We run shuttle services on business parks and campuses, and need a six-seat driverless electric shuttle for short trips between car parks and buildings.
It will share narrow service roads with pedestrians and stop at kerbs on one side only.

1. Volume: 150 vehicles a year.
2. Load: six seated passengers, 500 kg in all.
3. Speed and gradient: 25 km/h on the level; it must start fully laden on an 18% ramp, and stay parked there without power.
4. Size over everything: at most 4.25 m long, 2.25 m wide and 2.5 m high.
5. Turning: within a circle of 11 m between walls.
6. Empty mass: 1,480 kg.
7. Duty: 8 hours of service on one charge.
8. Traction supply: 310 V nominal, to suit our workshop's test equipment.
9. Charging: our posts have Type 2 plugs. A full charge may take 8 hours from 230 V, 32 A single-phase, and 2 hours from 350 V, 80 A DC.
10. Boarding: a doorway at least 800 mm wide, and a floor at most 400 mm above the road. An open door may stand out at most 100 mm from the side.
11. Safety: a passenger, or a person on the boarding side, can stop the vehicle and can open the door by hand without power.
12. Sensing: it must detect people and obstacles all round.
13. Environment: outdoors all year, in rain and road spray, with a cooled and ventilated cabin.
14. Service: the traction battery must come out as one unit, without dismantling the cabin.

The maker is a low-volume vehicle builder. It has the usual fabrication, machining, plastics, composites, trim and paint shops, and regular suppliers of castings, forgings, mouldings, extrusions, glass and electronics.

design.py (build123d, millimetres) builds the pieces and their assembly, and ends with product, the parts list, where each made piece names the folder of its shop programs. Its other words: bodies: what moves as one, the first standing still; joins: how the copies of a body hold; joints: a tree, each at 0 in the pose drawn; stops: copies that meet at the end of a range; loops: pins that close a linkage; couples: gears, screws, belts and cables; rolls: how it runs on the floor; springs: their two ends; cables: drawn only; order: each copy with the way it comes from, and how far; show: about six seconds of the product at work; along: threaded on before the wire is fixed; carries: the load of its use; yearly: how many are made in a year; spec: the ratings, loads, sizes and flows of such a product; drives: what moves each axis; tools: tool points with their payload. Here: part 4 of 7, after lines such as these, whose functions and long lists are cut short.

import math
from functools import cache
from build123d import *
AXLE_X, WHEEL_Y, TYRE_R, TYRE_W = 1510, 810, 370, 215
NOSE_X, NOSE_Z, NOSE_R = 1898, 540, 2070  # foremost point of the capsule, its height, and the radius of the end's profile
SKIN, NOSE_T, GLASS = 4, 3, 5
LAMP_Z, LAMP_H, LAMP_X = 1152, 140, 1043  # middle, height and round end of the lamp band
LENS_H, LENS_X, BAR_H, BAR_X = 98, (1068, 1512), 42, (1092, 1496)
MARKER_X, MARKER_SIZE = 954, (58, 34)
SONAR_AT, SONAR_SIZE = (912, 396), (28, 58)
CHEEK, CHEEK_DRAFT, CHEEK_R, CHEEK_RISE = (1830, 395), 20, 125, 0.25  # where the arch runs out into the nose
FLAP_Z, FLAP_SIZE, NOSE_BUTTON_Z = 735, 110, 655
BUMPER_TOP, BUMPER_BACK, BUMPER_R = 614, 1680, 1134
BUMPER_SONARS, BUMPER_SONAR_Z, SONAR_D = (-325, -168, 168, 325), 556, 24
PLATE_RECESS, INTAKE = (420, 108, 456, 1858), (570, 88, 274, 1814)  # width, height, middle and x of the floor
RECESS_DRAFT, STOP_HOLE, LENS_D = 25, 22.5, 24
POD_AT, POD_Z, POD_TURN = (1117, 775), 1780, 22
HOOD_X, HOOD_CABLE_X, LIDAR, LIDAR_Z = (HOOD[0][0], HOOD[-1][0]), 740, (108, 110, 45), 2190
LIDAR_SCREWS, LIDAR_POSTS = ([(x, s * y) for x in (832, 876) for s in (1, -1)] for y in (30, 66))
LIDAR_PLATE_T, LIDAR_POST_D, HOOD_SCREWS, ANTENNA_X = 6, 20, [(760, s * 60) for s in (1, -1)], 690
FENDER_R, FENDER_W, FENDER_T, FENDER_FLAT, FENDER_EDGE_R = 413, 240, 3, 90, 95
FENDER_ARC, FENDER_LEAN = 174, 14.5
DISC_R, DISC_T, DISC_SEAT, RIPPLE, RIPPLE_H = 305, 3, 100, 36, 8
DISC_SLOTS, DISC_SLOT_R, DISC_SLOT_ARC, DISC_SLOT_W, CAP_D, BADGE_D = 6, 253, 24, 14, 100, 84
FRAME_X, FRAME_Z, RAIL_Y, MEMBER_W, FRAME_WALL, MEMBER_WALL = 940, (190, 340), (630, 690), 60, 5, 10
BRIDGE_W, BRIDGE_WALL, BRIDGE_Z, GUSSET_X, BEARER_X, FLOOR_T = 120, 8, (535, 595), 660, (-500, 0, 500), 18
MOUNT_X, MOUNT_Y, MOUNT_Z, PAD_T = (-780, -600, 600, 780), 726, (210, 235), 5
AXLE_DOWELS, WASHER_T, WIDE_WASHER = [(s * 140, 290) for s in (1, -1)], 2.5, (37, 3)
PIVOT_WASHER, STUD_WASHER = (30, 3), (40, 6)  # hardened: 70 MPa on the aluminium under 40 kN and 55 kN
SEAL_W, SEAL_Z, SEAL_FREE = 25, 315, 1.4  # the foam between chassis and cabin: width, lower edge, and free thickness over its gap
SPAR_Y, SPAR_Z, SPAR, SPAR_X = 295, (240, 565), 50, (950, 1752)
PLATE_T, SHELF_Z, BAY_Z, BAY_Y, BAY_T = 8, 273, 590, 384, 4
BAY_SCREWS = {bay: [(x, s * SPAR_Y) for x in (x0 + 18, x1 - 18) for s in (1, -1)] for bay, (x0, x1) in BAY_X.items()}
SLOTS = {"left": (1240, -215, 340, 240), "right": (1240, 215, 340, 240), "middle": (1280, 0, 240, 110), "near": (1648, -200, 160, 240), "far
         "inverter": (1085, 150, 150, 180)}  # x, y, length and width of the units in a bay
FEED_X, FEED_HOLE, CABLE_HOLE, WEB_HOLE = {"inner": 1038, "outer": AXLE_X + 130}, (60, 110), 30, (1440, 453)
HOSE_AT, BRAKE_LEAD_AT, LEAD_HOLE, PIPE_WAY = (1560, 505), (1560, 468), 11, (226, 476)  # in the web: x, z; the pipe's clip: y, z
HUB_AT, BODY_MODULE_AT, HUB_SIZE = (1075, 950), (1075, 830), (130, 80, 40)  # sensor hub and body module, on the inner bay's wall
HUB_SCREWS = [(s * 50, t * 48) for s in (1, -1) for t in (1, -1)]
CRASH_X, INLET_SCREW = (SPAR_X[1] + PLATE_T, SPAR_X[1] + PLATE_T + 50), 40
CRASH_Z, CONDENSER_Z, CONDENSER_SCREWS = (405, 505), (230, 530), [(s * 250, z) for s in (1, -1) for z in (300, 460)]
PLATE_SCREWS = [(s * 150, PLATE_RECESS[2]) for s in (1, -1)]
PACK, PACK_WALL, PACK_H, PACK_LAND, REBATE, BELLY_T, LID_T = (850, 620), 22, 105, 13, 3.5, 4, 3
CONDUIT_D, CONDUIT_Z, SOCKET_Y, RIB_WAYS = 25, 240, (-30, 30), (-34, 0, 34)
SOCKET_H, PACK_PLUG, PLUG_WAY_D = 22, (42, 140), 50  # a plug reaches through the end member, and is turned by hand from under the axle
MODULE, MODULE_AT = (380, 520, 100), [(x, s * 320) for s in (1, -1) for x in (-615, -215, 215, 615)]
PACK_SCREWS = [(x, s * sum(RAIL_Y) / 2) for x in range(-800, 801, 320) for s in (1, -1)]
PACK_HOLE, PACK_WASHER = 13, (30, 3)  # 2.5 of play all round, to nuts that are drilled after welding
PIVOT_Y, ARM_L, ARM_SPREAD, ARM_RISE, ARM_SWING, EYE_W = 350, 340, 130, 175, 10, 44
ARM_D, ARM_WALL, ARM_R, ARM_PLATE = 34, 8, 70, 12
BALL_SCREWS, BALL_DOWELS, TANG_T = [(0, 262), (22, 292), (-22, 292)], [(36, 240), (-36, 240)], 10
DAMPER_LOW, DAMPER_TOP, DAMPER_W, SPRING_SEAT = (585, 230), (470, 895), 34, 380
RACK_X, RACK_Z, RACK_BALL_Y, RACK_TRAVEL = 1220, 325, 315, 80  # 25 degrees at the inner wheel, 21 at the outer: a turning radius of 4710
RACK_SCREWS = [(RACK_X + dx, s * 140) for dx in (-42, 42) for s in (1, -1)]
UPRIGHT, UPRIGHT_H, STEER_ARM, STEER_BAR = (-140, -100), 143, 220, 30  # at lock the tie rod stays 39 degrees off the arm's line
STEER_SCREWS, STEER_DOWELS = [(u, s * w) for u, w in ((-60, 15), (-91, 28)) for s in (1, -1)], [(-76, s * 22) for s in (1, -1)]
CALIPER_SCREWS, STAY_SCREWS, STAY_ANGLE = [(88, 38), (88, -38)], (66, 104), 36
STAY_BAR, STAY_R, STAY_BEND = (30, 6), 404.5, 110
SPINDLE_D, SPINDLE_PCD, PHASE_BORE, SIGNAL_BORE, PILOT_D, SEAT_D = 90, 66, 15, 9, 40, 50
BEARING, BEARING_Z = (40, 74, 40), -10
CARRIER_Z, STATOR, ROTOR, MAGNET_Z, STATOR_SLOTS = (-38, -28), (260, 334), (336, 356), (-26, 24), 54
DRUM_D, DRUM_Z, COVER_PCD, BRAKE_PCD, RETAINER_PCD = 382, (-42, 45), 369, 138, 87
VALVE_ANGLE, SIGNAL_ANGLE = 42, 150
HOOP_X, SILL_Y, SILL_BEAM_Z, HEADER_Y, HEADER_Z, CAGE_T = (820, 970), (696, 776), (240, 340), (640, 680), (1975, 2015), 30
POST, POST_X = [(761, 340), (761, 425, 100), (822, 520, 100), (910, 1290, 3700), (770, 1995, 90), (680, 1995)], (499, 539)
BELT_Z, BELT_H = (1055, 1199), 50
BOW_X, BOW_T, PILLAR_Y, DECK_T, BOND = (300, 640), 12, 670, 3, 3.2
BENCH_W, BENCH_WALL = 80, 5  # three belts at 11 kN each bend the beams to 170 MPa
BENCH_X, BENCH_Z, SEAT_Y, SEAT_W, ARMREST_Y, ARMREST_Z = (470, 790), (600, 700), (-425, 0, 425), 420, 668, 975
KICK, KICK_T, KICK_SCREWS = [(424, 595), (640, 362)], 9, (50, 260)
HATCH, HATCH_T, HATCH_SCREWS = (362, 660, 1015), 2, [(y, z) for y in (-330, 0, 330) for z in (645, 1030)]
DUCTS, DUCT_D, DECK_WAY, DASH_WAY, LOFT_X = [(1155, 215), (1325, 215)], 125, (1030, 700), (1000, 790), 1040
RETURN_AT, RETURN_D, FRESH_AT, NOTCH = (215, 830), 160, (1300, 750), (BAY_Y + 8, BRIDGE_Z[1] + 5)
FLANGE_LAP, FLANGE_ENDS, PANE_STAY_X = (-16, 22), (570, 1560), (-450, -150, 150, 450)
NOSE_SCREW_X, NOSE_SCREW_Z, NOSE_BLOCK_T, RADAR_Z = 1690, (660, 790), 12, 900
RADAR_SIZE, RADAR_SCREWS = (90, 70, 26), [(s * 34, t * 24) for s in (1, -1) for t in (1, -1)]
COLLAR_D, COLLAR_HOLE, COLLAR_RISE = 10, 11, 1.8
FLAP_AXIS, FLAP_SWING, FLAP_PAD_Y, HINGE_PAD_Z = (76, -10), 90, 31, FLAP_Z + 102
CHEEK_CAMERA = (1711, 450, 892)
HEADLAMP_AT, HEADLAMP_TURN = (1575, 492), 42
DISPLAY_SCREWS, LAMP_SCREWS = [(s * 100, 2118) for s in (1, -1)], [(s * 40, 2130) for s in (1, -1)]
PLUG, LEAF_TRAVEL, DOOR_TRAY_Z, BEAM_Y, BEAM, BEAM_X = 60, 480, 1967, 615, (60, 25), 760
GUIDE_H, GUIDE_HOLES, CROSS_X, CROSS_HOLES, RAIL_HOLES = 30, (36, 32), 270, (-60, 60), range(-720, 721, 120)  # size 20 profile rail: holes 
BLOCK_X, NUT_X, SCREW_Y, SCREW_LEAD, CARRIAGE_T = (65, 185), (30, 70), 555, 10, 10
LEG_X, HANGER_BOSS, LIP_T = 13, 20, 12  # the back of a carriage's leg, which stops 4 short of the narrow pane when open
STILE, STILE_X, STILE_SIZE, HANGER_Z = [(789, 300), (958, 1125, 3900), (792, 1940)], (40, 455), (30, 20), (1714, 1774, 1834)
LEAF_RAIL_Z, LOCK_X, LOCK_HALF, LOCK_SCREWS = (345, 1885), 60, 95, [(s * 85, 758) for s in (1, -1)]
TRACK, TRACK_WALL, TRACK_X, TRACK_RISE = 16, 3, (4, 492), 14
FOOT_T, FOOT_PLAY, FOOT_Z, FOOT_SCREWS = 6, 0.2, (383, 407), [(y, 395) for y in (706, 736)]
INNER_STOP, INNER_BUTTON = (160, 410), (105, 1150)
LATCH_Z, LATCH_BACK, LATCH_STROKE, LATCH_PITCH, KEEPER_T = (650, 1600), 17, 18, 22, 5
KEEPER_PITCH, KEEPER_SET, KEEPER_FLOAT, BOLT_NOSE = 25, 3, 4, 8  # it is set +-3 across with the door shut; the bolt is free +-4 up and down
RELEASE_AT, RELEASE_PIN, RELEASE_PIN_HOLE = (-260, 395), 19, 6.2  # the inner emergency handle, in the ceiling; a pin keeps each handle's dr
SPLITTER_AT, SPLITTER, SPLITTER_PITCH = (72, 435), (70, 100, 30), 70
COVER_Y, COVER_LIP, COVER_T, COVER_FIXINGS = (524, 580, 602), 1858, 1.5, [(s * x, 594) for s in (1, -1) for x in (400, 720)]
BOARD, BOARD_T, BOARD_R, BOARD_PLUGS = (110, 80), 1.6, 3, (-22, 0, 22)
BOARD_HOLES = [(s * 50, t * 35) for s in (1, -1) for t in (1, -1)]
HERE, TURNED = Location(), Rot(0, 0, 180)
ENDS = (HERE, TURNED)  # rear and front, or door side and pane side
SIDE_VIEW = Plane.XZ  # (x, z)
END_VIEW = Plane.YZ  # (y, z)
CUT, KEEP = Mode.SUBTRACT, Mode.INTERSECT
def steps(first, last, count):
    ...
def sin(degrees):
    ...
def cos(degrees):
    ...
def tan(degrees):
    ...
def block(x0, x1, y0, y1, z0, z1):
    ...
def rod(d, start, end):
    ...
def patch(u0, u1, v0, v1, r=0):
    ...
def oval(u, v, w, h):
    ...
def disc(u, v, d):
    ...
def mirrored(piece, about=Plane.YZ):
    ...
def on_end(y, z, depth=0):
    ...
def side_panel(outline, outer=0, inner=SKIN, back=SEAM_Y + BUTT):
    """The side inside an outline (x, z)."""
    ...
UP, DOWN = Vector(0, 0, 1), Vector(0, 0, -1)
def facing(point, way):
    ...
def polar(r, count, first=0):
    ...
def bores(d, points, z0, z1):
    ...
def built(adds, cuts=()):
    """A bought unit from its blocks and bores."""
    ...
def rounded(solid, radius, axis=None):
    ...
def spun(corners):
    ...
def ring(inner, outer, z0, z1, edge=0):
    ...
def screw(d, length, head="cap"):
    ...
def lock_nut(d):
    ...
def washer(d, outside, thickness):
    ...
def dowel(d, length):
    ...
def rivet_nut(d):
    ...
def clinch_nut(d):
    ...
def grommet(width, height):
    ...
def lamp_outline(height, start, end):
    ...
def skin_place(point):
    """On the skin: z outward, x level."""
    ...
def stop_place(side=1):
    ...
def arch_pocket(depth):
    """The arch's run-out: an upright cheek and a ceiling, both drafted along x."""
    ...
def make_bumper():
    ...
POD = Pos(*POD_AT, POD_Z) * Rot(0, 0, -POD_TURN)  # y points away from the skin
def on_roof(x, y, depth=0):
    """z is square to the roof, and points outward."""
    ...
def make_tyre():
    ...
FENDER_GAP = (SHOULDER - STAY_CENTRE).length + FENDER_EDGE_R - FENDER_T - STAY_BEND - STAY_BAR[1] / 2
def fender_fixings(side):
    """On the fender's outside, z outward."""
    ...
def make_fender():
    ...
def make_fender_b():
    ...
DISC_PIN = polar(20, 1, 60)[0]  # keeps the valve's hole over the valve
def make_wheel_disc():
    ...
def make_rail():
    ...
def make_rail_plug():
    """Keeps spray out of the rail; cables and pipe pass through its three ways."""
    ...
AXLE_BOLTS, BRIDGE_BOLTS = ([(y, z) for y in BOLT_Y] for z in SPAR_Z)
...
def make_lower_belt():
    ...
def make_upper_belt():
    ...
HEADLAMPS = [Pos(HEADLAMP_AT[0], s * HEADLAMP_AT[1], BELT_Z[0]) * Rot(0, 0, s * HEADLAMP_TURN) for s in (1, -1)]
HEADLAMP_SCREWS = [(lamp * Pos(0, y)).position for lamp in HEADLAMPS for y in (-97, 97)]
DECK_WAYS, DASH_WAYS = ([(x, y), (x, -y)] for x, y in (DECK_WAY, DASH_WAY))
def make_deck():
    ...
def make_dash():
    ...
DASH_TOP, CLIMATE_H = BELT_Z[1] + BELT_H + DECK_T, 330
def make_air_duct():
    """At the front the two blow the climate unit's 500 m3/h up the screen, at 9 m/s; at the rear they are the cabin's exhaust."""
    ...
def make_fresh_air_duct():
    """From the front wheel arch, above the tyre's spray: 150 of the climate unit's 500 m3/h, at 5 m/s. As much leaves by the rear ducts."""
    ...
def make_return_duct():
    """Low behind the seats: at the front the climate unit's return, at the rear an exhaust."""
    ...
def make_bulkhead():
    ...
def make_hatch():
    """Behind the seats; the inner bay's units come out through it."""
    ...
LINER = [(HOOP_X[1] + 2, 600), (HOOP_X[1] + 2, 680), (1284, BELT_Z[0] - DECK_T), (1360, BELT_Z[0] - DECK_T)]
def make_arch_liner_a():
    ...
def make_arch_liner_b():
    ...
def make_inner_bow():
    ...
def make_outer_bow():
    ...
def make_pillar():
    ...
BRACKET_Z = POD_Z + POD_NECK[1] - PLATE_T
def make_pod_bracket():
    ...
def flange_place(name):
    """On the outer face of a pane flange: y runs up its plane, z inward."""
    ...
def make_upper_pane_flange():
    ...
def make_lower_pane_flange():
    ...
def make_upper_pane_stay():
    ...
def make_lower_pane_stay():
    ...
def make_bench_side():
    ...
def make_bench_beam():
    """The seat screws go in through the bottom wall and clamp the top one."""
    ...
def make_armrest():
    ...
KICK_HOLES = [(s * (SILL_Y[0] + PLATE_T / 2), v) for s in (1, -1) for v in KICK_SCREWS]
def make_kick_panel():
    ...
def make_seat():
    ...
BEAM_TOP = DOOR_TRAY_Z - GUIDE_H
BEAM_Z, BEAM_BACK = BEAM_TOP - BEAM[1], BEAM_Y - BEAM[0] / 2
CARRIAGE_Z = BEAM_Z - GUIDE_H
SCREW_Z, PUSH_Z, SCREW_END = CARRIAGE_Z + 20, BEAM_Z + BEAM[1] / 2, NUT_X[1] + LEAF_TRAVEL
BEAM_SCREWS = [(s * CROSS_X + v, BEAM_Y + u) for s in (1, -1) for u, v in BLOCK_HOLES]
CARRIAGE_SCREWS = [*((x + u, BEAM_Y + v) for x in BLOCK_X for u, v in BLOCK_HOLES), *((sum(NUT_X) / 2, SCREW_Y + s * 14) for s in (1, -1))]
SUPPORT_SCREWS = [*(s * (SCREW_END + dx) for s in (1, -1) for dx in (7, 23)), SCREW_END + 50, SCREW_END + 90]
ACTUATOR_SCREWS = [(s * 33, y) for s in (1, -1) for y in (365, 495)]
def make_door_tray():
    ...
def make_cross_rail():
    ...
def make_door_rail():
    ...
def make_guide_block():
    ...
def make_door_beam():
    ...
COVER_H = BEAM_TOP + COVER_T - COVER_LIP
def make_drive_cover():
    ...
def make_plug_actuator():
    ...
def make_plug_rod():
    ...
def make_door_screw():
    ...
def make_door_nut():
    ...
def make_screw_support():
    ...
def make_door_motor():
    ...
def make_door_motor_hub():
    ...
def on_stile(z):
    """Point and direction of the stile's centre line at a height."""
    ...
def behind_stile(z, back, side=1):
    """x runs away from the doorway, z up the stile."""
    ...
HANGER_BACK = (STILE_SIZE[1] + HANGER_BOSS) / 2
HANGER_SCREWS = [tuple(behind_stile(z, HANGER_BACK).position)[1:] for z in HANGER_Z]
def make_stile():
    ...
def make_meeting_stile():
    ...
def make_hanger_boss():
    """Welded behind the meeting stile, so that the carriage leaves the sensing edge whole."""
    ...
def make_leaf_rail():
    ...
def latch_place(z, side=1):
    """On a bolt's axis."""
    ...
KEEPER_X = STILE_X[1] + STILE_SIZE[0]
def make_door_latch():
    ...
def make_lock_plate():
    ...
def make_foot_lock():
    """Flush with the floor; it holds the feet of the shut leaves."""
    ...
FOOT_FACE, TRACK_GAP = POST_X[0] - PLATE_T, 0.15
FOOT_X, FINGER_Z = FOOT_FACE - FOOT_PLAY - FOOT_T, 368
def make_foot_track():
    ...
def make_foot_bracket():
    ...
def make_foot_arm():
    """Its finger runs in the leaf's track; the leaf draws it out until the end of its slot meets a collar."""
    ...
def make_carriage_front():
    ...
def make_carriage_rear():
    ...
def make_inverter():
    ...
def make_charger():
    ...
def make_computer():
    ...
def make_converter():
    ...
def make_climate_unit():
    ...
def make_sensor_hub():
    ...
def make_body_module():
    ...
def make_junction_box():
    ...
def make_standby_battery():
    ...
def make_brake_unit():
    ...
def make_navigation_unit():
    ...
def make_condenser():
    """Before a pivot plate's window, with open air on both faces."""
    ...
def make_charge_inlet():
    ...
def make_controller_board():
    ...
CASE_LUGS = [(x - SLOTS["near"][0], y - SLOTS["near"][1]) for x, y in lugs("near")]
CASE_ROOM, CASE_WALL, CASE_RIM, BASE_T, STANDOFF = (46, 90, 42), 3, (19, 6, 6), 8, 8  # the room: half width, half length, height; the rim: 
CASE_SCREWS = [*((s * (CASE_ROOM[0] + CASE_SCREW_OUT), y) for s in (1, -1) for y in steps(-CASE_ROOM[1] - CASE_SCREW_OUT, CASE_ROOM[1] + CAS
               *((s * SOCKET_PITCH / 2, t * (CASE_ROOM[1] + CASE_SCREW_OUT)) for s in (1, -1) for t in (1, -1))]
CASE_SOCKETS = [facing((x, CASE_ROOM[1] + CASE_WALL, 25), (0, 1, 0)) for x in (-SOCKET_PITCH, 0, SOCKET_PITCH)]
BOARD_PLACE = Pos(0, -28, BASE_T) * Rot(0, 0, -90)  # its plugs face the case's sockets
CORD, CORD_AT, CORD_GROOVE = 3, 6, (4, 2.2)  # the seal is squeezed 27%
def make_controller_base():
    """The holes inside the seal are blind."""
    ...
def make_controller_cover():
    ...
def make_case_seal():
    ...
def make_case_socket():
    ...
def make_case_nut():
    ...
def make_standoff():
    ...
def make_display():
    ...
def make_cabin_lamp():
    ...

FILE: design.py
def headlamp(side):
    """It stands aslant in the body's corner; its four projectors are staggered, and shine straight along the road."""
    z, way = LAMP_Z - BELT_Z[0], Vector(cos(HEADLAMP_TURN), -side * sin(HEADLAMP_TURN))
    projectors = [rod(24, start, start + way * 45) for v in steps(-30, 72, 4) for start in [Vector(0, side * v, z)]]
    return built([rounded(block(-30, 16, -85, 85, -DECK_T, 125), 8, Axis.Z), rounded(block(-38, 50, -106, 106, -DECK_T - 3, -DECK_T), 10, Axis.Z), *projectors], bores(5.5, [(0, -97), (0, 97)], -9, 0))


@cache
def make_led_strip_a():
    return side_panel(lamp_outline(BAR_H + 20, BAR_X[0] - 10, BAR_X[1] + 8), BOND, 9)


def make_led_strip_b():
    return mirrored(make_led_strip_a())


def make_marker_lamp():
    w, h = MARKER_SIZE[0] - 2.5, MARKER_SIZE[1] - 1.5
    return built([Solid.extrude(Pos(0, 0, -4) * oval(0, 0, w, h), UP * 7), Solid.extrude(Pos(0, 0, 3) * oval(0, 0, w - 20, h - 16), UP * 2)])


def make_side_sonar():
    return built([Solid.extrude(Pos(0, 0, -4) * oval(0, 0, SONAR_SIZE[0] - 2, SONAR_SIZE[1] - 3), UP * 5.5), rod(16, (0, 0, 0), (0, 0, 3))])


def make_sonar():
    return built([rod(SONAR_D, (0, 0, -28), (0, 0, 5))], [ring(15, 16.5, 4, 5)])


def make_camera():
    return built([rod(LENS_D, (0, 0, -26), (0, 0, 2)), Pos(0, 0, -6) * ball(22)])


def make_pod_dome():
    return built([spun([(0, -3), (3.97, -3), (3.97, 0), (26, 0), (26, 5), (22, 20, 20), (0, 22)])])


def make_cheek_camera():
    hump = Solid.make_loft([Pos(x, 0, z) * oval(0, 0, w, h).outer_wire() for x, z, w, h in ((0, 0, 96, 62), (6, 20, 76, 54), (18, 38, 36, 30))])
    return built([hump])


def make_cheek_pad():
    with BuildPart() as part:
        extrude(Pos(0, 0, -6) * oval(0, 0, 92, 58), amount=6.3, dir=UP)
        add(rod(2 * 116, (-60, 0, 110.5), (60, 0, 110.5)), mode=KEEP)
        Cylinder(5, 30, mode=CUT)
    return part.part


def cheek_place(side):
    """5 above the curve between cheek and ceiling."""
    target = Vector(CHEEK_CAMERA[0], side * CHEEK_CAMERA[1], CHEEK_CAMERA[2])
    wall = min(arch_pocket(0)[side < 0].faces(), key=lambda face: face.distance_to(target))
    point = wall.closest_points(target)[0]
    way = wall.normal_at(point) * math.copysign(1, side * wall.normal_at(point).Y)
    return Location(Plane(point + way * 5, x_dir=(1, -side * tan(CHEEK_DRAFT), CHEEK_RISE), z_dir=way))


def make_radar():
    w, h, t = RADAR_SIZE
    return built([rounded(block(-w / 2, w / 2, -h / 2, h / 2, 0, t), 8, Axis.Z)], bores(5, RADAR_SCREWS, 0, 10))


FLAP, HINGE_FOOT = (skin_place(on_end(0, z)) for z in (FLAP_Z, HINGE_PAD_Z))
RADAR = Location(Plane((CRASH_X[1], 0, RADAR_Z), x_dir=(0, 1, 0), z_dir=(1, 0, 0)))


def make_tape_pad():
    return built([block(-28, 28, -13, 13, -6, 0.6 - NOSE_T)])


def make_flap_hinge():
    """Bonded behind the nose."""
    y, z = FLAP_AXIS
    cheeks = [b for s in (1, -1) for b in (block(s * 12.2, s * 24, y - 16, y + 10, z - 12, z + 4.5), block(s * 12.2, s * 24, y, y + 24, z - 4, z + 0.5))]
    bars = [block(-24, 24, y + 2, y + 8, z - 12, z - 6), block(-24, 24, y - 16, y - 10, z + 2, z + 4.5)]
    return built([*cheeks, *bars, FLAP.inverse() * HINGE_FOOT * block(-28, 28, -13, 13, -9, -5.7)], [rod(5.06, (-24, y, z), (24, y, z))])


def make_flap_arm():
    y, z = FLAP_AXIS
    neck = ((disc(y, z, 68) - disc(y, z, 60)) & patch(y - 40, y + 2, z - 40, z + 3)) + patch(y - 2, y + 2, z - 32, z) + disc(y, z, 8)
    return built([Solid.extrude(END_VIEW.offset(-12) * neck.face(), (24, 0, 0)), rod(5, (-24, y, z), (24, y, z)), block(-28, 28, FLAP_PAD_Y - 14, FLAP_PAD_Y + 14, -8, -5.7)])


def make_lidar():
    x = HOOD_X[1]
    return built([rounded(block(x - LIDAR[0] + 1, x + 4, -LIDAR[1] / 2, LIDAR[1] / 2, LIDAR_Z, LIDAR_Z + LIDAR[2]), 10, Axis.Z)], bores(5, LIDAR_SCREWS, LIDAR_Z, LIDAR_Z + 11))


def make_stop_collar():
    return built([spun([(11.2, -0.6), (57.5, -0.6), (57.5, 4, 2), (46, 14, 4), (38, 14, 3), (32, 3.3), (11.2, 3.3)])])


def make_release_collar():
    return built([make_stop_collar(), rounded(block(-11, 11, -54, -42, 2, 17), 3)])


def make_stop_button():
    return built([spun([(0, -36), (11, -36), (11, 3), (15, 3), (15, 16), (20, 16), (20, 26, 6), (0, 29)])])


def make_stop_nut():
    return built([ring(22, 29, -6, 0)])


# ---------------------------------------------------------------- where the copies go
def end_at(x):
    """For what is drawn as (y, z)."""
    return Location(END_VIEW.offset(x))


def side_at(y):
    """For what is drawn as (x, z); a plate's thickness runs toward -y."""
    return Location(SIDE_VIEW.offset(-y))


def pair(y, thickness):
    return [side_at(y + thickness), side_at(-y)]


def within(outer, inner):
    return [a * b for a in outer for b in inner]


def heads(points, z, way=UP):
    return [facing((p[0], p[1], z), way) for p in points]


def level_heads(points, x, way=Vector(1, 0, 0)):
    return [facing((x, y, z), way) for y, z in points]


def at(places, piece):
    return [place * piece for place in places]


X, Y, FLIPPED = Vector(1, 0, 0), Vector(0, 1, 0), Rot(180, 0, 0)
SIDES = (1, -1)  # the corners count: rear right, rear left, front left, front right
AXLES = within(ENDS, [Pos(AXLE_X, 0), Pos(AXLE_X, 0) * TURNED])
HUBS = within(ENDS, [Pos(AXLE_X, s * WHEEL_Y, TYRE_R) * Rot(-90 * s, 0, 0) for s in SIDES])
LOWER_ARMS = within(AXLES, [Pos(0, PIVOT_Y, PIVOT_Z[1]) * Rot(0, 180, 0)])
ARMS = LOWER_ARMS + within(AXLES, [Pos(0, PIVOT_Y, PIVOT_Z[0])])
DAMPERS = within(AXLES, [Location(Plane((0, *DAMPER_LOW), x_dir=X, z_dir=Vector(0, *DAMPER_TOP) - Vector(0, *DAMPER_LOW)))])
TIE_ENDS = [[Vector(p.X, s * p.Y, p.Z) for p in (TIE_IN, TIE_OUT)] for s in SIDES]
TIE_RODS = within(ENDS, [Location(Plane(a, x_dir=b - a, z_dir=UP)) for a, b in TIE_ENDS])
STAYS = [hub * Rot(0, 0, -90 * s + t * STAY_ANGLE) * Rot(90, 0, 0) for hub, s in zip(HUBS, SIDES * 2) for t in SIDES]
FENDERS = within(ENDS, [Pos(AXLE_X, s * WHEEL_Y, TYRE_R) * Rot(0, -FENDER_LEAN, 0) for s in SIDES])
PIVOT_GRIP, DAMPER_GRIP = EYE_W / 2 + PLATE_T, DAMPER_W / 2 + PLATE_T
FENDER_FIXINGS = [place * fixing for place, s in zip(FENDERS, SIDES * 2) for fixing in fender_fixings(s)]
PIVOT_HEADS, PIVOT_NUTS = (within(ARMS, [facing((s * (ARM_SPREAD + t * PIVOT_GRIP), 0, 0), X * s * t) for s in SIDES]) for t in SIDES)
DAMPER_HEADS, DAMPER_NUTS = (within(DAMPERS, [facing((t * DAMPER_GRIP, 0, z), X * t) for z in (0, DAMPER_L)]) for t in SIDES)
ON_WASHER = [Pos(0, 0, PIVOT_WASHER[1])]
PODS = within(ENDS, [POD]) + within(ENDS, [Pos(-POD_AT[0], POD_AT[1], POD_Z) * Rot(0, 0, POD_TURN)])  # rear right, front left, front right, rear left
STOPS, PANEL_T = [stop_place(1), facing((*INNER_STOP, DOOR_TRAY_Z), DOWN)], (SKIN + 0.1, PLATE_T)  # outside and inside
CROSS_RAILS = [Pos(s * CROSS_X, BEAM_Y, DOOR_TRAY_Z) * Rot(0, 0, 90) for s in SIDES]
LEAF_RAILS = [Pos(dx, *tuple(on_stile(z)[0])[:2]) * Rot(-math.degrees(math.asin(on_stile(z)[1].X)), 0, 0) for dx in (0, -sum(STILE_X) - STILE_SIZE[0]) for z in LEAF_RAIL_Z]
FOOT_FIXINGS = [place for s in SIDES for place in level_heads(FOOT_SCREWS, s * FOOT_X, X * -s)]
BAY_FLOOR = BAY_Z + BAY_T
BAY_UNITS = [("Charger", 0, "left"), ("Converter", 0, "right"), ("Junction box", 0, "middle"), ("Navigation unit", 0, "far"),
             ("Computer", 1, "left"), ("Climate unit", 1, "right"), ("Junction box", 1, "middle"), ("Brake unit", 1, "near"), ("Standby battery", 1, "far")]


def in_bay(end, slot):
    return ENDS[end] * Pos(*SLOTS[slot][:2], BAY_FLOOR)


def on_bumper(y, z):
    return facing((NOSE_X - BUMPER_R + math.sqrt(BUMPER_R**2 - y**2) - 1, y, z), X)


CONTROLLER = in_bay(0, "near")
SENSOR_HUB, BODY_MODULE = (Location(Plane((x, BAY_T - BAY_Y, z), x_dir=X, z_dir=Y)) for x, z in (HUB_AT, BODY_MODULE_AT))
LATCHES = [latch_place(z, s) for s in SIDES for z in LATCH_Z]
KEEPER_FIXINGS = [Pos(s * KEEPER_X, 0) * latch_place(z) * facing((0, LATCH_BACK, t * KEEPER_PITCH), X * s) for s in SIDES for z in LATCH_Z for t in SIDES]
RELEASES, SPLITTER_PLACE = [stop_place(-1), Pos(*RELEASE_AT, DOOR_TRAY_Z) * FLIPPED], Pos(*SPLITTER_AT, DOOR_TRAY_Z + PLATE_T)
DRUMS = [handle * Pos(0, 0, -wall) for handle, wall in zip(RELEASES, PANEL_T)]
BALLS = within(ARMS, [Pos(0, ARM_L)])
HOOD_FIXINGS = within(ENDS, [on_roof(*p, SKIN) * FLIPPED for p in HOOD_SCREWS])
INLETS = within(ENDS, [Location(Plane((CRASH_X[1], 0, FLAP_Z), x_dir=Y, z_dir=X))])
KICKS = within(ENDS, [Location(Plane((KICK[0][0], 0, KICK[0][1]), x_dir=Y, z_dir=(KICK[1][1] - KICK[0][1], 0, KICK[0][0] - KICK[1][0])))])
SOCKETS = within(ENDS, [facing((PACK[0], y, CONDUIT_Z), X) for y in SOCKET_Y])  # rear power, vent, front power, signal
BAY_HOLES, SPAR_FACE = BAY_SCREWS["inner"] + BAY_SCREWS["outer"], SPAR_Y + SPAR / 2
UNIONS = [Location(Plane((HOSE_AT[0], s * SPAR_FACE, HOSE_AT[1]), x_dir=X, z_dir=Y * s)) for s in SIDES]

if __name__ == "__main__":
    assembly = Compound(children=[
        *at(ENDS, make_rail()),  # Rail
        *at(heads(PACK_SCREWS, FRAME_Z[0], DOWN), rivet_nut(8)),  # Rail rivet nut
        *at(within(ENDS, [end_at(x) * Pos(sum(RAIL_Y) / 2, sum(FRAME_Z) / 2) for x in (FRAME_X - 45, 25 - FRAME_X)]), make_rail_plug()),  # Rail plug
        *at(ENDS, make_end_member()),  # End member
        *at(within(ENDS, level_heads(AXLE_BOLTS, FRAME_X, -X)), make_member_sleeve()),  # Member sleeve
        *at([Pos(x, 0) for x in BEARER_X], make_floor_bearer()),  # Floor bearer
        *at(within(ENDS, [Pos(0, s * SPAR_Y) for s in SIDES]), make_bridge_post()),  # Bridge post
        *at(ENDS, make_bridge()),  # Bridge
        *at(within(ENDS, level_heads(BRIDGE_BOLTS, FRAME_X, -X)), make_bridge_sleeve()),  # Bridge sleeve
        *at(within(ENDS, pair(RAIL_Y[0], PLATE_T)), make_gusset()),  # Gusset
        *at(within(ENDS, [Pos(x, 0) for x in MOUNT_X]), make_outrigger()),  # Outrigger
        *at(within(ENDS, [Pos(x, MOUNT_Y, MOUNT_Z[1]) for x in MOUNT_X]), make_body_mount()),  # Body mount
        *at(within(ENDS, [Pos(x, MOUNT_Y, SILL_BEAM_Z[1]) for x in MOUNT_X]), washer(12, *WIDE_WASHER)),  # Body washer
        *at(within(ENDS, [Pos(x, MOUNT_Y, SILL_BEAM_Z[1] + WIDE_WASHER[1]) for x in MOUNT_X]), screw(12, 130)),  # Body bolt
        *at(within(ENDS, [Pos(0, 0, FRAME_Z[1]) * Rot(0, 0, -90)]), make_floor()),  # Floor
        *at(within(ENDS, [Pos(0, 0, FRAME_Z[1] - 8.5)]), make_floor_bead()),  # Floor bead
        *at(within(ENDS, [Pos(0, (RAIL_Y[1] + SILL_Y[0]) / 2)]), make_sill_seal()),  # Sill seal
        *at(within(ENDS, [end_at(HOOP_X[1] + 0.5 - (HOOP_X[1] - SPAR_X[0]) * SEAL_FREE)]), make_bulkhead_seal()),  # Bulkhead seal
        Pos(0, 0, FRAME_Z[0] - BELLY_T) * make_belly_plate(),  # Belly plate-1
        *at(within(ENDS, [Pos(0, PACK[1], FRAME_Z[0])]), make_pack_side()),  # Pack side
        *at(within(ENDS, [Pos(PACK[0], 0, FRAME_Z[0]) * Rot(0, 0, -90)]), make_pack_end()),  # Pack end
        Pos(PACK_WALL / 2, 0, FRAME_Z[0]) * Rot(0, 0, -90) * make_pack_rib(),  # Pack rib-1
        *at(SOCKETS[::2], pack_fitting(SOCKET_H)),  # Power socket
        SOCKETS[1] * pack_fitting(10),  # Pack vent-1
        SOCKETS[3] * pack_fitting(SOCKET_H),  # Signal socket-1
        *at(within(SOCKETS, [facing((0, 0, -PACK_WALL), DOWN)]), make_socket_nut()),  # Socket nut
        *at(level_heads([(y, CONDUIT_Z) for y in RIB_WAYS], 0), make_conduit()),  # Conduit
        *at(within(SOCKETS, [Pos(0, 0, FRAME_X - MEMBER_W / 2 - PACK[0])]), make_plug_sleeve()),  # Plug sleeve
        *at(SOCKETS[::2], make_pack_plug()),  # Power plug
        SOCKETS[3] * make_pack_plug(),  # Signal plug-1
        *at([Pos(x, y, FRAME_Z[0]) * ENDS[y < 0] for x, y in MODULE_AT], make_battery_module()),  # Battery module
        Pos(MODULE_AT[3][0], 0, FRAME_Z[0]) * make_battery_disconnect(),  # Battery disconnect-1
        Pos(0, 0, PACK_TOP - (REBATE + GASKET_T) / 2) * make_pack_gasket(),  # Pack gasket-1
        Pos(0, 0, PACK_TOP) * make_pack_lid(),  # Pack lid-1
        *at(heads(LID_SCREWS, PACK_TOP + LID_T), screw(5, 12, "button")),  # Lid screw
        *at(heads(PACK_SCREWS, FRAME_Z[0] - BELLY_T, DOWN), washer(8, *PACK_WASHER)),  # Pack washer
        *at(heads(PACK_SCREWS, FRAME_Z[0] - BELLY_T - PACK_WASHER[1], DOWN), screw(8, 25)),  # Pack screw
        *at(within(ENDS, [end_at(FRAME_X)]), make_axle_flange()),  # Axle flange
        *at(within(ENDS, [Pos(0, s * SPAR_Y, SPAR_Z[0]) for s in SIDES]), make_lower_spar()),  # Lower spar
        *at(within(ENDS, [Pos(0, s * SPAR_Y, SPAR_Z[1]) for s in SIDES]), make_upper_spar()),  # Upper spar
        *at(within(ENDS, [end_at(x) for x in RING_X]), make_pivot_plate()),  # Pivot plate
        *at(within(ENDS, pair(SPAR_FACE, PLATE_T)), make_axle_strap()),  # Axle strap
        *at(within(ENDS, pair(SPAR_FACE, PLATE_T)), make_axle_web()),  # Axle web
        *at(within(ENDS, UNIONS[:1]), make_brake_tee()),  # Brake tee
        *at(within(ENDS, UNIONS[1:]), make_hose_union()),  # Hose union
        *at(within(ENDS, within(UNIONS, [Pos(0, 0, PLATE_T)])), make_union_nut()),  # Union nut
        *at(within(ENDS, [facing((BRAKE_LEAD_AT[0], s * (SPAR_FACE + PLATE_T), BRAKE_LEAD_AT[1]), Y * s) for s in SIDES]), grommet(LEAD_HOLE, LEAD_HOLE)),  # Lead grommet
        *at(within(ENDS, [end_at(RING_X[0])]), make_pipe_clip()),  # Pipe clip
        *at(within(ENDS, level_heads([PIPE_CLIP_SCREW], RING_X[0] - 2, -X)), screw(6, 12)),  # Pipe clip screw
        *at(within(ENDS, heads(BAY_HOLES, BAY_Z)), rivet_nut(6)),  # Spar rivet nut
        *at(within(ENDS, [end_at(x) for x in TOWER_X]), make_tower_plate()),  # Tower plate
        *at(within(ENDS, [Pos(0, 0, SHELF_Z - PLATE_T)]), make_rack_shelf()),  # Rack shelf
        *at(within(ENDS, [end_at(SPAR_X[1])]), make_crash_plate()),  # Crash plate
        *at(ENDS, make_crash_beam()),  # Crash beam
        *at(within(ENDS, level_heads(PLATE_SCREWS, CRASH_X[1])), rivet_nut(6)),  # Beam rivet nut
        *at(within(ENDS, [end_at(CRASH_X[1] - PLATE_T)]), make_inlet_plate()),  # Inlet plate
        *at(within(ENDS, level_heads(AXLE_DOWELS, FRAME_X - MEMBER_WALL)), dowel(12, 20)),  # Axle dowel
        *at(within(ENDS, level_heads(AXLE_BOLTS, FRAME_X - MEMBER_W, -X) + level_heads(BRIDGE_BOLTS, FRAME_X - BRIDGE_W, -X)), washer(12, *WIDE_WASHER)),  # Axle washer
        *at(within(ENDS, level_heads(AXLE_BOLTS, FRAME_X - MEMBER_W - WIDE_WASHER[1], -X)), screw(12, 100)),  # Axle bolt
        *at(within(ENDS, level_heads(BRIDGE_BOLTS, FRAME_X - BRIDGE_W - WIDE_WASHER[1], -X)), screw(12, 160)),  # Bridge bolt
        *at(within(ENDS, level_heads(AXLE_BOLTS + BRIDGE_BOLTS, SPAR_X[0])), washer(12, 24, WASHER_T)),  # Flange washer
        *at(within(ENDS, level_heads(AXLE_BOLTS + BRIDGE_BOLTS, SPAR_X[0] + WASHER_T)), lock_nut(12)),  # Axle nut
        *at(within(ENDS, [Pos(0, 0, BAY_Z) * Rot(0, 0, 90)]), make_inner_bay()),  # Inner bay
        *at(within(ENDS, [Pos(0, 0, BAY_Z) * Rot(0, 0, 90)]), make_outer_bay()),  # Outer bay
        *at(within(ENDS, [place for z in NOSE_SCREW_Z for place in (Pos(0, 0, z - NOSE_BLOCK_T / 2), Pos(0, 0, z + NOSE_BLOCK_T / 2) * FLIPPED)]), make_nose_block()),  # Nose block
        *at(within(ENDS, heads(bay_lugs("inner"), BAY_Z, DOWN)), clinch_nut(6)),  # Inner bay nut
        *at(within(ENDS, heads(bay_lugs("outer"), BAY_Z, DOWN)), clinch_nut(6)),  # Outer bay nut
        *at(within(ENDS, within([SENSOR_HUB, BODY_MODULE], heads(HUB_SCREWS, -BAY_T, DOWN))), clinch_nut(6)),  # Bay wall nut
        *at(within(ENDS, heads(BAY_HOLES, BAY_FLOOR)), screw(6, 16)),  # Bay screw
        *at(within(ENDS, [*(Pos(x, 0, BAY_FLOOR) for x in FEED_X.values()), Pos(LOFT_X, 0, BELT_Z[0])]), grommet(*FEED_HOLE)),  # Oval grommet
        *at([*within(ENDS, [*(facing((WEB_HOLE[0], s * (SPAR_FACE + PLATE_T), WEB_HOLE[1]), Y * s) for s in SIDES), *heads(DECK_WAYS, BELT_Z[0]), *heads(DASH_WAYS, DASH_TOP)]),
             Pos(-INNER_STOP[0], INNER_STOP[1], DOOR_TRAY_Z + PLATE_T)], grommet(CABLE_HOLE, CABLE_HOLE)),  # Grommet
        *at(within(ENDS, level_heads(PLATE_SCREWS, CRASH_X[1])), make_bumper_spacer()),  # Bumper spacer
        *at(within(ENDS, [end_at(ABSORBER_X[0])]), make_absorber()),  # Absorber
        *at(ENDS, make_bumper()),  # Bumper
        *at(within(ENDS, level_heads(PLATE_SCREWS, PLATE_RECESS[3])), collar(SKIN)),  # Bumper collar
        *at(within(ENDS, level_heads(PLATE_SCREWS, PLATE_RECESS[3] + COLLAR_RISE)), screw(6, 60, "button")),  # Bumper screw
        *at(within(ENDS, [on_bumper(y, BUMPER_SONAR_Z) for y in BUMPER_SONARS]), make_sonar()),  # Sonar
        *at(within(ENDS, [Pos(RACK_X, 0, RACK_Z)]), make_rack_housing()),  # Rack housing
        *at(within(ENDS, [Pos(RACK_X, 0, RACK_Z)]), make_rack_bar()),  # Rack bar
        *at(within(ENDS, heads(RACK_SCREWS, SHELF_Z + 16)), screw(10, 40)),  # Rack screw
        *at(within(ENDS, heads(RACK_SCREWS, SHELF_Z - PLATE_T, DOWN)), lock_nut(10)),  # Rack nut
        *at(within(ENDS, [facing(a, Y * s) for (a, b), s in zip(TIE_ENDS, SIDES)]), make_tie_rod_socket()),  # Tie rod socket
        *at(TIE_RODS, make_tie_rod()),  # Tie rod
        *at(within(ENDS, [Pos(b) for a, b in TIE_ENDS]), make_tie_rod_stud()),  # Tie rod stud
        *at(HUBS, make_steering_arm()),  # Steering arm
        *at(within(HUBS, heads(STEER_DOWELS, UPRIGHT[0] - 8)), dowel(8, 20)),  # Steering arm dowel
        *at(within(HUBS, heads(STEER_SCREWS, UPRIGHT[0] - STEER_BAR, DOWN)), screw(10, 60)),  # Steering arm screw
        *at(ARMS, make_wishbone()),  # Wishbone
        *at(within(ARMS, [Pos(0, 0, ARM_D / 2)]), make_wishbone_plate()),  # Wishbone plate
        *at(within(LOWER_ARMS, [Location(Plane((x, 0, ARM_D / 2), x_dir=Y, z_dir=-X)) for x in (DAMPER_GRIP, -DAMPER_W / 2)]), make_damper_lug()),  # Damper lug
        *at(within(ARMS, ARM_ENDS), make_bush_eye()),  # Bush eye
        *at(within(ARMS, ARM_ENDS), make_pivot_bush()),  # Pivot bush
        *at(PIVOT_HEADS, washer(12, *PIVOT_WASHER)),  # Pivot bolt washer
        *at(within(PIVOT_HEADS, ON_WASHER), screw(12, 90)),  # Pivot bolt
        *at(PIVOT_NUTS, washer(12, *PIVOT_WASHER)),  # Pivot nut washer
        *at(within(PIVOT_NUTS, ON_WASHER), lock_nut(12)),  # Pivot nut
        *at(BALLS, make_ball_housing()),  # Ball housing
        *at(BALLS, make_ball_stud()),  # Ball stud
        *at(BALLS, make_taper_sleeve()),  # Taper sleeve
        *at(within(BALLS, [facing((0, 0, NUT_Z), DOWN)]), washer(16, *STUD_WASHER)),  # Stud washer
        *at(within(BALLS, [facing((0, 0, NUT_Z - STUD_WASHER[1]), DOWN)]), lock_nut(16)),  # Stud nut
        *at(within(ARMS, heads(BALL_DOWELS, ARM_FACE + TANG_T, DOWN)), dowel(12, 20)),  # Ball joint dowel
        *at(within(ARMS, heads(BALL_SCREWS, ARM_FACE + TANG_T)), screw(10, 20)),  # Ball joint screw
        *at(DAMPERS, make_damper_tube()),  # Damper tube
        *at(DAMPERS, make_damper_rod()),  # Damper rod
        *at(within(DAMPERS, [Pos(0, 0, SPRING_SEAT)]), make_spring()),  # Spring
        *at(within(DAMPERS, [Pos(0, 0, SPRING_SEAT)]), make_spring_seat()),  # Spring seat
        *at(DAMPER_HEADS, washer(12, *PIVOT_WASHER)),  # Damper bolt washer
        *at(within(DAMPER_HEADS, ON_WASHER), screw(12, 80)),  # Damper bolt
        *at(DAMPER_NUTS, washer(12, *PIVOT_WASHER)),  # Damper nut washer
        *at(within(DAMPER_NUTS, ON_WASHER), lock_nut(12)),  # Damper nut
        *at(HUBS, make_upright()),  # Upright
        *at(HUBS, make_spindle()),  # Spindle
        *at(within(HUBS, heads(SPINDLE_DOWELS, UPRIGHT[1] - 10) + heads(SPINDLE_DOWELS, CARRIER_Z[0] - 10)), dowel(8, 20)),  # Spindle dowel
        *at(within(HUBS, heads(SPINDLE_SCREWS, UPRIGHT[0], DOWN)), washer(12, 24, WASHER_T)),  # Spindle washer
        *at(within(HUBS, heads(SPINDLE_SCREWS, UPRIGHT[0] - WASHER_T, DOWN)), screw(12, 60)),  # Spindle screw
        *at(HUBS, make_stator_carrier()),  # Stator carrier

        *at(within(HUBS, heads(SPINDLE_SCREWS, CARRIER_Z[1])), screw(8, 25)),  # Carrier screw
        *at(within(HUBS, [Pos(*CABLE_WAY)]), feed_through(PHASE_BORE)),  # Feed-through
        *at(within(HUBS, [Pos(*SIGNAL_WAY)]), feed_through(SIGNAL_BORE)),  # Signal feed-through
        *at(HUBS, make_stator()),  # Stator
        *at(within(HUBS, heads(STATOR_SCREWS, CARRIER_Z[0], DOWN)), screw(6, 16, "sunk")),  # Stator screw
        *at(HUBS, make_resolver_stator()),  # Resolver stator
        *at(HUBS, make_bearing_inner()),  # Bearing inner
        *at(HUBS, make_spindle_nut()),  # Spindle nut
        *at(HUBS, make_caliper()),  # Caliper
        *at(within(HUBS, heads(CALIPER_SCREWS, UPRIGHT[0] - 12, DOWN)), screw(12, 40)),  # Caliper screw
        *at(STAYS, make_fender_stay()),  # Fender stay
        *at(within(STAYS, [facing((r, UPRIGHT[0] - STAY_BAR[1], 0), -Y) for r in STAY_SCREWS]), screw(8, 25)),  # Stay screw
        *at(STAYS, make_fender_pad()),  # Fender pad
        *at(FENDERS[0::2], make_fender()),  # Fender
        *at(FENDERS[1::2], make_fender_b()),  # Fender B
        *at(FENDER_FIXINGS, make_fender_washer()),  # Fender washer
        *at(FENDER_FIXINGS, collar(FENDER_T + FENDER_GAP)),  # Fender collar
        *at(within(FENDER_FIXINGS, [Pos(0, 0, COLLAR_RISE)]), screw(6, 16, "button")),  # Fender screw
        *at(HUBS, make_bearing_outer()),  # Bearing outer
        *at(HUBS, make_hub()),  # Hub
        *at(within(HUBS, [Pos(0, 0, BEARING_Z - 3)]), make_bearing_retainer()),  # Bearing retainer
        *at(within(HUBS, heads(RETAINER_SCREWS, BEARING_Z - 3, DOWN)), screw(5, 12, "button")),  # Retainer screw
        *at(HUBS, make_resolver_rotor()),  # Resolver rotor
        *at(HUBS, make_drum()),  # Drum
        *at(within(HUBS, heads(DRUM_SCREWS, DRUM_Z[1])), screw(6, 20, "sunk")),  # Drum screw
        *at(within(HUBS, heads(ROTOR_DOWELS, MAGNET_Z[1] - 8)), dowel(5, 16)),  # Rotor dowel
        *at(HUBS, make_rotor()),  # Rotor
        *at(within(HUBS, heads(COVER_DOWELS, COVER_Z)), dowel(6, 16)),  # Cover dowel
        *at(HUBS, make_motor_cover()),  # Motor cover
        *at(within(HUBS, [Pos(0, 0, sum(O_RING_GROOVE[1:]) / 2)]), make_o_ring()),  # Cover O-ring
        *at(HUBS, make_lip_seal()),  # Lip seal
        *at(within(HUBS, heads(COVER_SCREWS, COVER_Z, DOWN)), screw(6, 20)),  # Cover screw
        *at(within(HUBS, heads(BRAKE_DOWELS, BRAKE_Z - 6)), dowel(10, 20)),  # Brake dowel
        *at(HUBS, make_brake_disc()),  # Brake disc
        *at(within(HUBS, heads(BRAKE_SCREWS, BRAKE_Z - 6, DOWN)), screw(8, 20)),  # Brake disc screw
        *at(HUBS, make_hub_nose()),  # Hub nose
        *at(within(HUBS, heads(NOSE_SCREWS, HUB_END + 6)), screw(5, 12)),  # Hub nose screw
        *at(within(HUBS, [Pos(*DISC_PIN, DISC_SEAT - 13.5)]), dowel(8, 16)),  # Disc pin
        *at(HUBS, make_rim()),  # Rim
        *at(HUBS, make_tyre()),  # Tyre
        *at(within(HUBS, [Pos(*polar(DISC_SLOT_R, 1, VALVE_ANGLE)[0])]), make_valve()),  # Valve
        *at(within(HUBS, heads(WHEEL_BOLTS, DRUM_Z[1] + 20)), make_wheel_bolt()),  # Wheel bolt
        *at(HUBS, make_wheel_disc()),  # Wheel disc
        *at(HUBS, make_cap_washer()),  # Cap washer
        *at(HUBS, make_wheel_cap()),  # Wheel cap
        *at(HUBS, make_cap_badge()),  # Cap badge
        *at(within(ENDS, [Pos(SLOTS["inverter"][0], s * SLOTS["inverter"][1], SHELF_Z) for s in SIDES]), make_inverter()),  # Inverter
        *at(within(ENDS, heads(lugs("inverter") + lugs("inverter", -1), SHELF_Z + 4)), screw(6, 12)),  # Inverter screw
        in_bay(0, "left") * make_charger(),  # Charger-1
        in_bay(0, "right") * make_converter(),  # Converter-1
        *at([in_bay(end, "middle") for end in (0, 1)], make_junction_box()),  # Junction box
        in_bay(1, "far") * make_standby_battery(),  # Standby battery-1
        in_bay(0, "far") * make_navigation_unit(),  # Navigation unit-1
        in_bay(1, "left") * make_computer(),  # Computer-1
        in_bay(1, "right") * make_climate_unit(),  # Climate unit-1
        in_bay(1, "near") * make_brake_unit(),  # Brake unit-1
        *at([ENDS[end] * head for _, end, slot in BAY_UNITS for head in heads(lugs(slot), BAY_FLOOR + 4)], screw(6, 12)),  # Unit screw
        *at(within(ENDS, [SENSOR_HUB]), make_sensor_hub()),  # Sensor hub
        *at(within(ENDS, within([SENSOR_HUB], heads(HUB_SCREWS, 4))), screw(6, 12)),  # Sensor hub screw
        *at(within(ENDS, [BODY_MODULE]), make_body_module()),  # Body module
        *at(within(ENDS, within([BODY_MODULE], heads(HUB_SCREWS, 4))), screw(6, 12)),  # Body module screw
        CONTROLLER * make_controller_base(),  # Controller base-1
        *at(within([CONTROLLER * BOARD_PLACE], heads(BOARD_HOLES, 0)), make_standoff()),  # Standoff
        CONTROLLER * BOARD_PLACE * Pos(0, 0, STANDOFF) * make_controller_board(),  # Controller board-1
        *at(within([CONTROLLER * BOARD_PLACE], heads(BOARD_HOLES, STANDOFF + BOARD_T)), screw(3, 6)),  # Board screw
        CONTROLLER * Pos(0, 0, BASE_T) * make_controller_cover(),  # Controller cover-1
        CONTROLLER * Pos(0, 0, BASE_T + CORD_GROOVE[1] / 2) * make_case_seal(),  # Case seal-1
        *at(within([CONTROLLER * Pos(0, 0, BASE_T)], CASE_SOCKETS), make_case_socket()),  # Case socket
        *at(within([CONTROLLER * Pos(0, 0, BASE_T)], within(CASE_SOCKETS, [facing((0, 0, -CASE_WALL), DOWN)])), make_case_nut()),  # Case nut
        *at(within([CONTROLLER], heads(CASE_SCREWS, BASE_T + CASE_RIM[1])), screw(4, 12, "button")),  # Case screw
        *at(within([CONTROLLER], heads(CASE_LUGS, BASE_T)), screw(6, 16)),  # Controller screw
        TURNED * make_condenser(),  # Condenser-1
        *at(within([TURNED], level_heads(CONDENSER_SCREWS, RING_X[2] - 30, -X)), screw(6, 40)),  # Condenser screw
        INLETS[0] * make_charge_inlet(),  # Charge inlet-1
        INLETS[1] * make_charge_inlet(),  # Fast inlet-1
        *at(within(INLETS, heads([(s * INLET_SCREW, 0) for s in SIDES], 5)), screw(5, 12, "button")),  # Inlet screw
        *at(ENDS, make_sill()),  # Sill
        *at(within(ENDS, heads([(x, MOUNT_Y) for x in MOUNT_X], MOUNT_Z[1])), make_sill_sleeve()),  # Sill sleeve
        *at(heads(LOCK_SCREWS, SILL_BEAM_Z[1]), rivet_nut(5)),  # Sill rivet nut
        *at([HERE, Pos(0, sum(SILL_Y)) * TURNED], make_threshold()),  # Threshold
        *at(within(ENDS, [end_at(sum(HOOP_X) / 2)]), make_hoop()),  # Hoop
        *at(ENDS, make_header()),  # Header
        *at([end_at(s * sum(POST_X) / 2) for s in SIDES], make_door_post()),  # Door post
        *at(within(ENDS, [end_at(HOOP_X[1])]), make_bulkhead()),  # Bulkhead
        *at(within(ENDS, level_heads(HATCH_SCREWS, HOOP_X[1] + HATCH_T)), clinch_nut(5)),  # Hatch nut
        *at(within(ENDS, [end_at(HOOP_X[1] - HATCH_T)]), make_hatch()),  # Hatch
        *at(within(ENDS, level_heads(HATCH_SCREWS, HOOP_X[1] - HATCH_T, -X)), screw(5, 8, "button")),  # Hatch screw
        *at(within(ENDS, [Pos(0, 0, BELT_Z[0] + BELT_H / 2)]), make_lower_belt()),  # Lower belt
        *at(within(ENDS, [Pos(0, 0, BELT_Z[1] + BELT_H / 2)]), make_upper_belt()),  # Upper belt
        *at(within(ENDS, [Pos(0, 0, BELT_Z[0] - DECK_T)]), make_deck()),  # Deck
        *at(within(ENDS, [Pos(0, 0, BELT_Z[1] + BELT_H)]), make_dash()),  # Dash
        *at(within(ENDS, [Pos(x, y, DASH_TOP) for x, y in DUCTS]), make_air_duct()),  # Air duct
        *at(within(ENDS, [facing((HOOP_X[1] - HATCH_T, *RETURN_AT), -X)]), make_return_duct()),  # Return duct
        TURNED * facing((FRESH_AT[0], BAY_Y, FRESH_AT[1]), Y) * make_fresh_air_duct(),  # Fresh air duct-1
        *at(within(ENDS, heads([tuple(p) for p in HEADLAMP_SCREWS], BELT_Z[0])), clinch_nut(5)),  # Lamp nut
        *at(within(ENDS, [Location(Plane((LINER[0][0], 0, LINER[0][1]), x_dir=UP, z_dir=X))]), make_arch_liner_a()),  # Arch liner A
        *at(within(ENDS, [Location(Plane((LINER[0][0], 0, LINER[0][1]), x_dir=UP, z_dir=X))]), make_arch_liner_b()),  # Arch liner B
        *at(within(ENDS, pair(PILLAR_Y - BOW_T, BOW_T)), make_pillar()),  # Pillar
        *at(within(ENDS, [Pos(0, 0, BRACKET_Z), Pos(0, 0, BRACKET_Z + PLATE_T) * FLIPPED]), make_pod_bracket()),  # Pod bracket
        *at([end_at(s * BOW_X[0] - BOW_T / 2) for s in SIDES], make_inner_bow()),  # Inner bow
        *at(within(ENDS, [end_at(BOW_X[1] - BOW_T / 2)]), make_outer_bow()),  # Outer bow
        Pos(0, 0, DOOR_TRAY_Z) * make_door_tray(),  # Door tray-1
        TURNED * flange_place("upper") * make_upper_pane_flange(),  # Upper pane flange-1
        TURNED * flange_place("lower") * make_lower_pane_flange(),  # Lower pane flange-1
        *at([TURNED * end_at(x - PLATE_T / 2) for x in PANE_STAY_X], make_upper_pane_stay()),  # Upper pane stay
        *at([TURNED * end_at(x - PLATE_T / 2) for x in PANE_STAY_X], make_lower_pane_stay()),  # Lower pane stay
        *at(within(ENDS, pair(SILL_Y[0], PLATE_T)), make_bench_side()),  # Bench side
        *at(within(ENDS, [Pos(x, 0) for x in BENCH_X]), make_bench_beam()),  # Bench beam
        *at(within(ENDS, [side_at(s * ARMREST_Y) for s in SIDES]), make_armrest()),  # Armrest
        *at(within(ENDS, [Pos(0, y) for y in SEAT_Y]), make_seat()),  # Seat
        *at(within(ENDS, heads([(x, y + s * 150) for y in SEAT_Y for x in BENCH_X for s in SIDES], BENCH_Z[1] - BENCH_WALL, DOWN)), screw(8, 20)),  # Seat screw
        *at(KICKS, make_kick_panel()),  # Kick panel
        *at(within(KICKS, heads(KICK_HOLES, KICK_T)), screw(4, 16, "button")),  # Kick panel screw
        *at(ENDS, make_display()),  # Display
        *at(within(ENDS, level_heads(DISPLAY_SCREWS, BOW_X[1] + BOW_T / 2)), screw(6, 25)),  # Display screw
        make_cabin_lamp(),  # Cabin lamp-1
        *at(within(ENDS, level_heads(LAMP_SCREWS, BOW_X[0] + BOW_T / 2)), screw(6, 25)),  # Cabin lamp screw
        *at(within(ENDS, HEADLAMPS[:1]), headlamp(1)),  # Lamp module
        *at(within(ENDS, HEADLAMPS[1:]), headlamp(-1)),  # Lamp module B
        *at(within(ENDS, heads([tuple(p) for p in HEADLAMP_SCREWS], BELT_Z[0] - DECK_T - 3, DOWN)), screw(5, 10, "button")),  # Lamp screw
        *at(CROSS_RAILS, make_cross_rail()),  # Cross rail
        *at(within(CROSS_RAILS, heads([(x, 0) for x in CROSS_HOLES], -9, DOWN)), screw(5, 16)),  # Cross rail screw
        *at(CROSS_RAILS, make_guide_block()),  # Cross block
        make_door_beam(),  # Door beam-1
        *at(heads(BEAM_SCREWS, BEAM_Z, DOWN), screw(5, 30, "button")),  # Beam screw
        Pos(0, BEAM_Y, BEAM_Z) * make_door_rail(),  # Door rail-1
        *at(heads([(x, BEAM_Y) for x in RAIL_HOLES], BEAM_Z - 9, DOWN), screw(5, 20)),  # Door rail screw
        *at([Pos(s * x, BEAM_Y, BEAM_Z) for s in SIDES for x in BLOCK_X], make_guide_block()),  # Leaf block
        make_plug_actuator(),  # Plug actuator-1
        make_plug_rod(),  # Plug rod-1
        *at(heads(ACTUATOR_SCREWS, DOOR_TRAY_Z - 5, DOWN), screw(6, 12)),  # Actuator screw
        make_door_screw(),  # Ball screw-1
        *at([Pos(s * sum(NUT_X) / 2, 0) for s in SIDES], make_door_nut()),  # Ball nut
        *at([Pos(s * (SCREW_END + 15), 0) for s in SIDES], make_screw_support()),  # Screw support
        make_door_motor(),  # Door motor-1
        make_door_motor_hub(),  # Door motor hub-1
        *at([facing((x, BEAM_BACK - 50, PUSH_Z), -Y) for x in SUPPORT_SCREWS], screw(5, 60)),  # Support screw
        Location(Plane((0, COVER_Y[0], COVER_LIP + COVER_H / 2), x_dir=UP, z_dir=Y)) * make_drive_cover(),  # Drive cover-1
        *at(heads(COVER_FIXINGS, BEAM_TOP + COVER_T), screw(5, 10, "button")),  # Drive cover screw
        Pos(BLOCK_X[1] + 40, 0, CARRIAGE_Z - CARRIAGE_T) * TURNED * make_carriage_rear(),  # Carriage rear-1
        Pos(-BLOCK_X[1] - 40, 0, CARRIAGE_Z - CARRIAGE_T) * make_carriage_front(),  # Carriage front-1
        *at(heads([(s * x, y) for s in SIDES for x, y in CARRIAGE_SCREWS], CARRIAGE_Z - CARRIAGE_T, DOWN), screw(5, 16)),  # Carriage screw
        *at([facing((s * (LEG_X - CARRIAGE_T), y, z), X * -s) for s in SIDES for y, z in HANGER_SCREWS], screw(6, 25, "sunk")),  # Hanger screw
        *at([end_at(s * (STILE_X[0] + STILE_SIZE[0] / 2)) for s in SIDES], make_meeting_stile()),  # Meeting stile
        *at([behind_stile(z, HANGER_BACK, s) for s in SIDES for z in HANGER_Z], make_hanger_boss()),  # Hanger boss
        *at([end_at(s * (STILE_X[1] + STILE_SIZE[0] / 2)) for s in SIDES], make_stile()),  # Stile
        *at(LEAF_RAILS, make_leaf_rail()),  # Leaf rail
        *at([LEAF_RAILS[0] * Pos(x, -(STILE_SIZE[1] + TRACK) / 2 - TRACK_GAP, TRACK_RISE) for x in (0, -sum(TRACK_X))], make_foot_track()),  # Foot track
        *at([end_at(x) for x in (FOOT_FACE, -POST_X[0])], make_foot_bracket()),  # Foot bracket
        *at([end_at(x) for x in (FOOT_X, -FOOT_X - FOOT_T)], make_foot_arm()),  # Foot arm
        *at(FOOT_FIXINGS, collar(FOOT_T + FOOT_PLAY)),  # Foot collar
        *at(within(FOOT_FIXINGS, [Pos(0, 0, COLLAR_RISE)]), screw(6, 16, "button")),  # Foot screw
        *at([end_at(s * LOCK_X) for s in SIDES], make_lock_plate()),  # Lock plate
        end_at(0) * make_foot_lock(),  # Foot lock-1
        *at(heads(LOCK_SCREWS, SILL_BEAM_Z[1] + FLOOR_T - 6), screw(5, 20)),  # Lock screw
        *at(LATCHES, make_door_latch()),  # Door latch
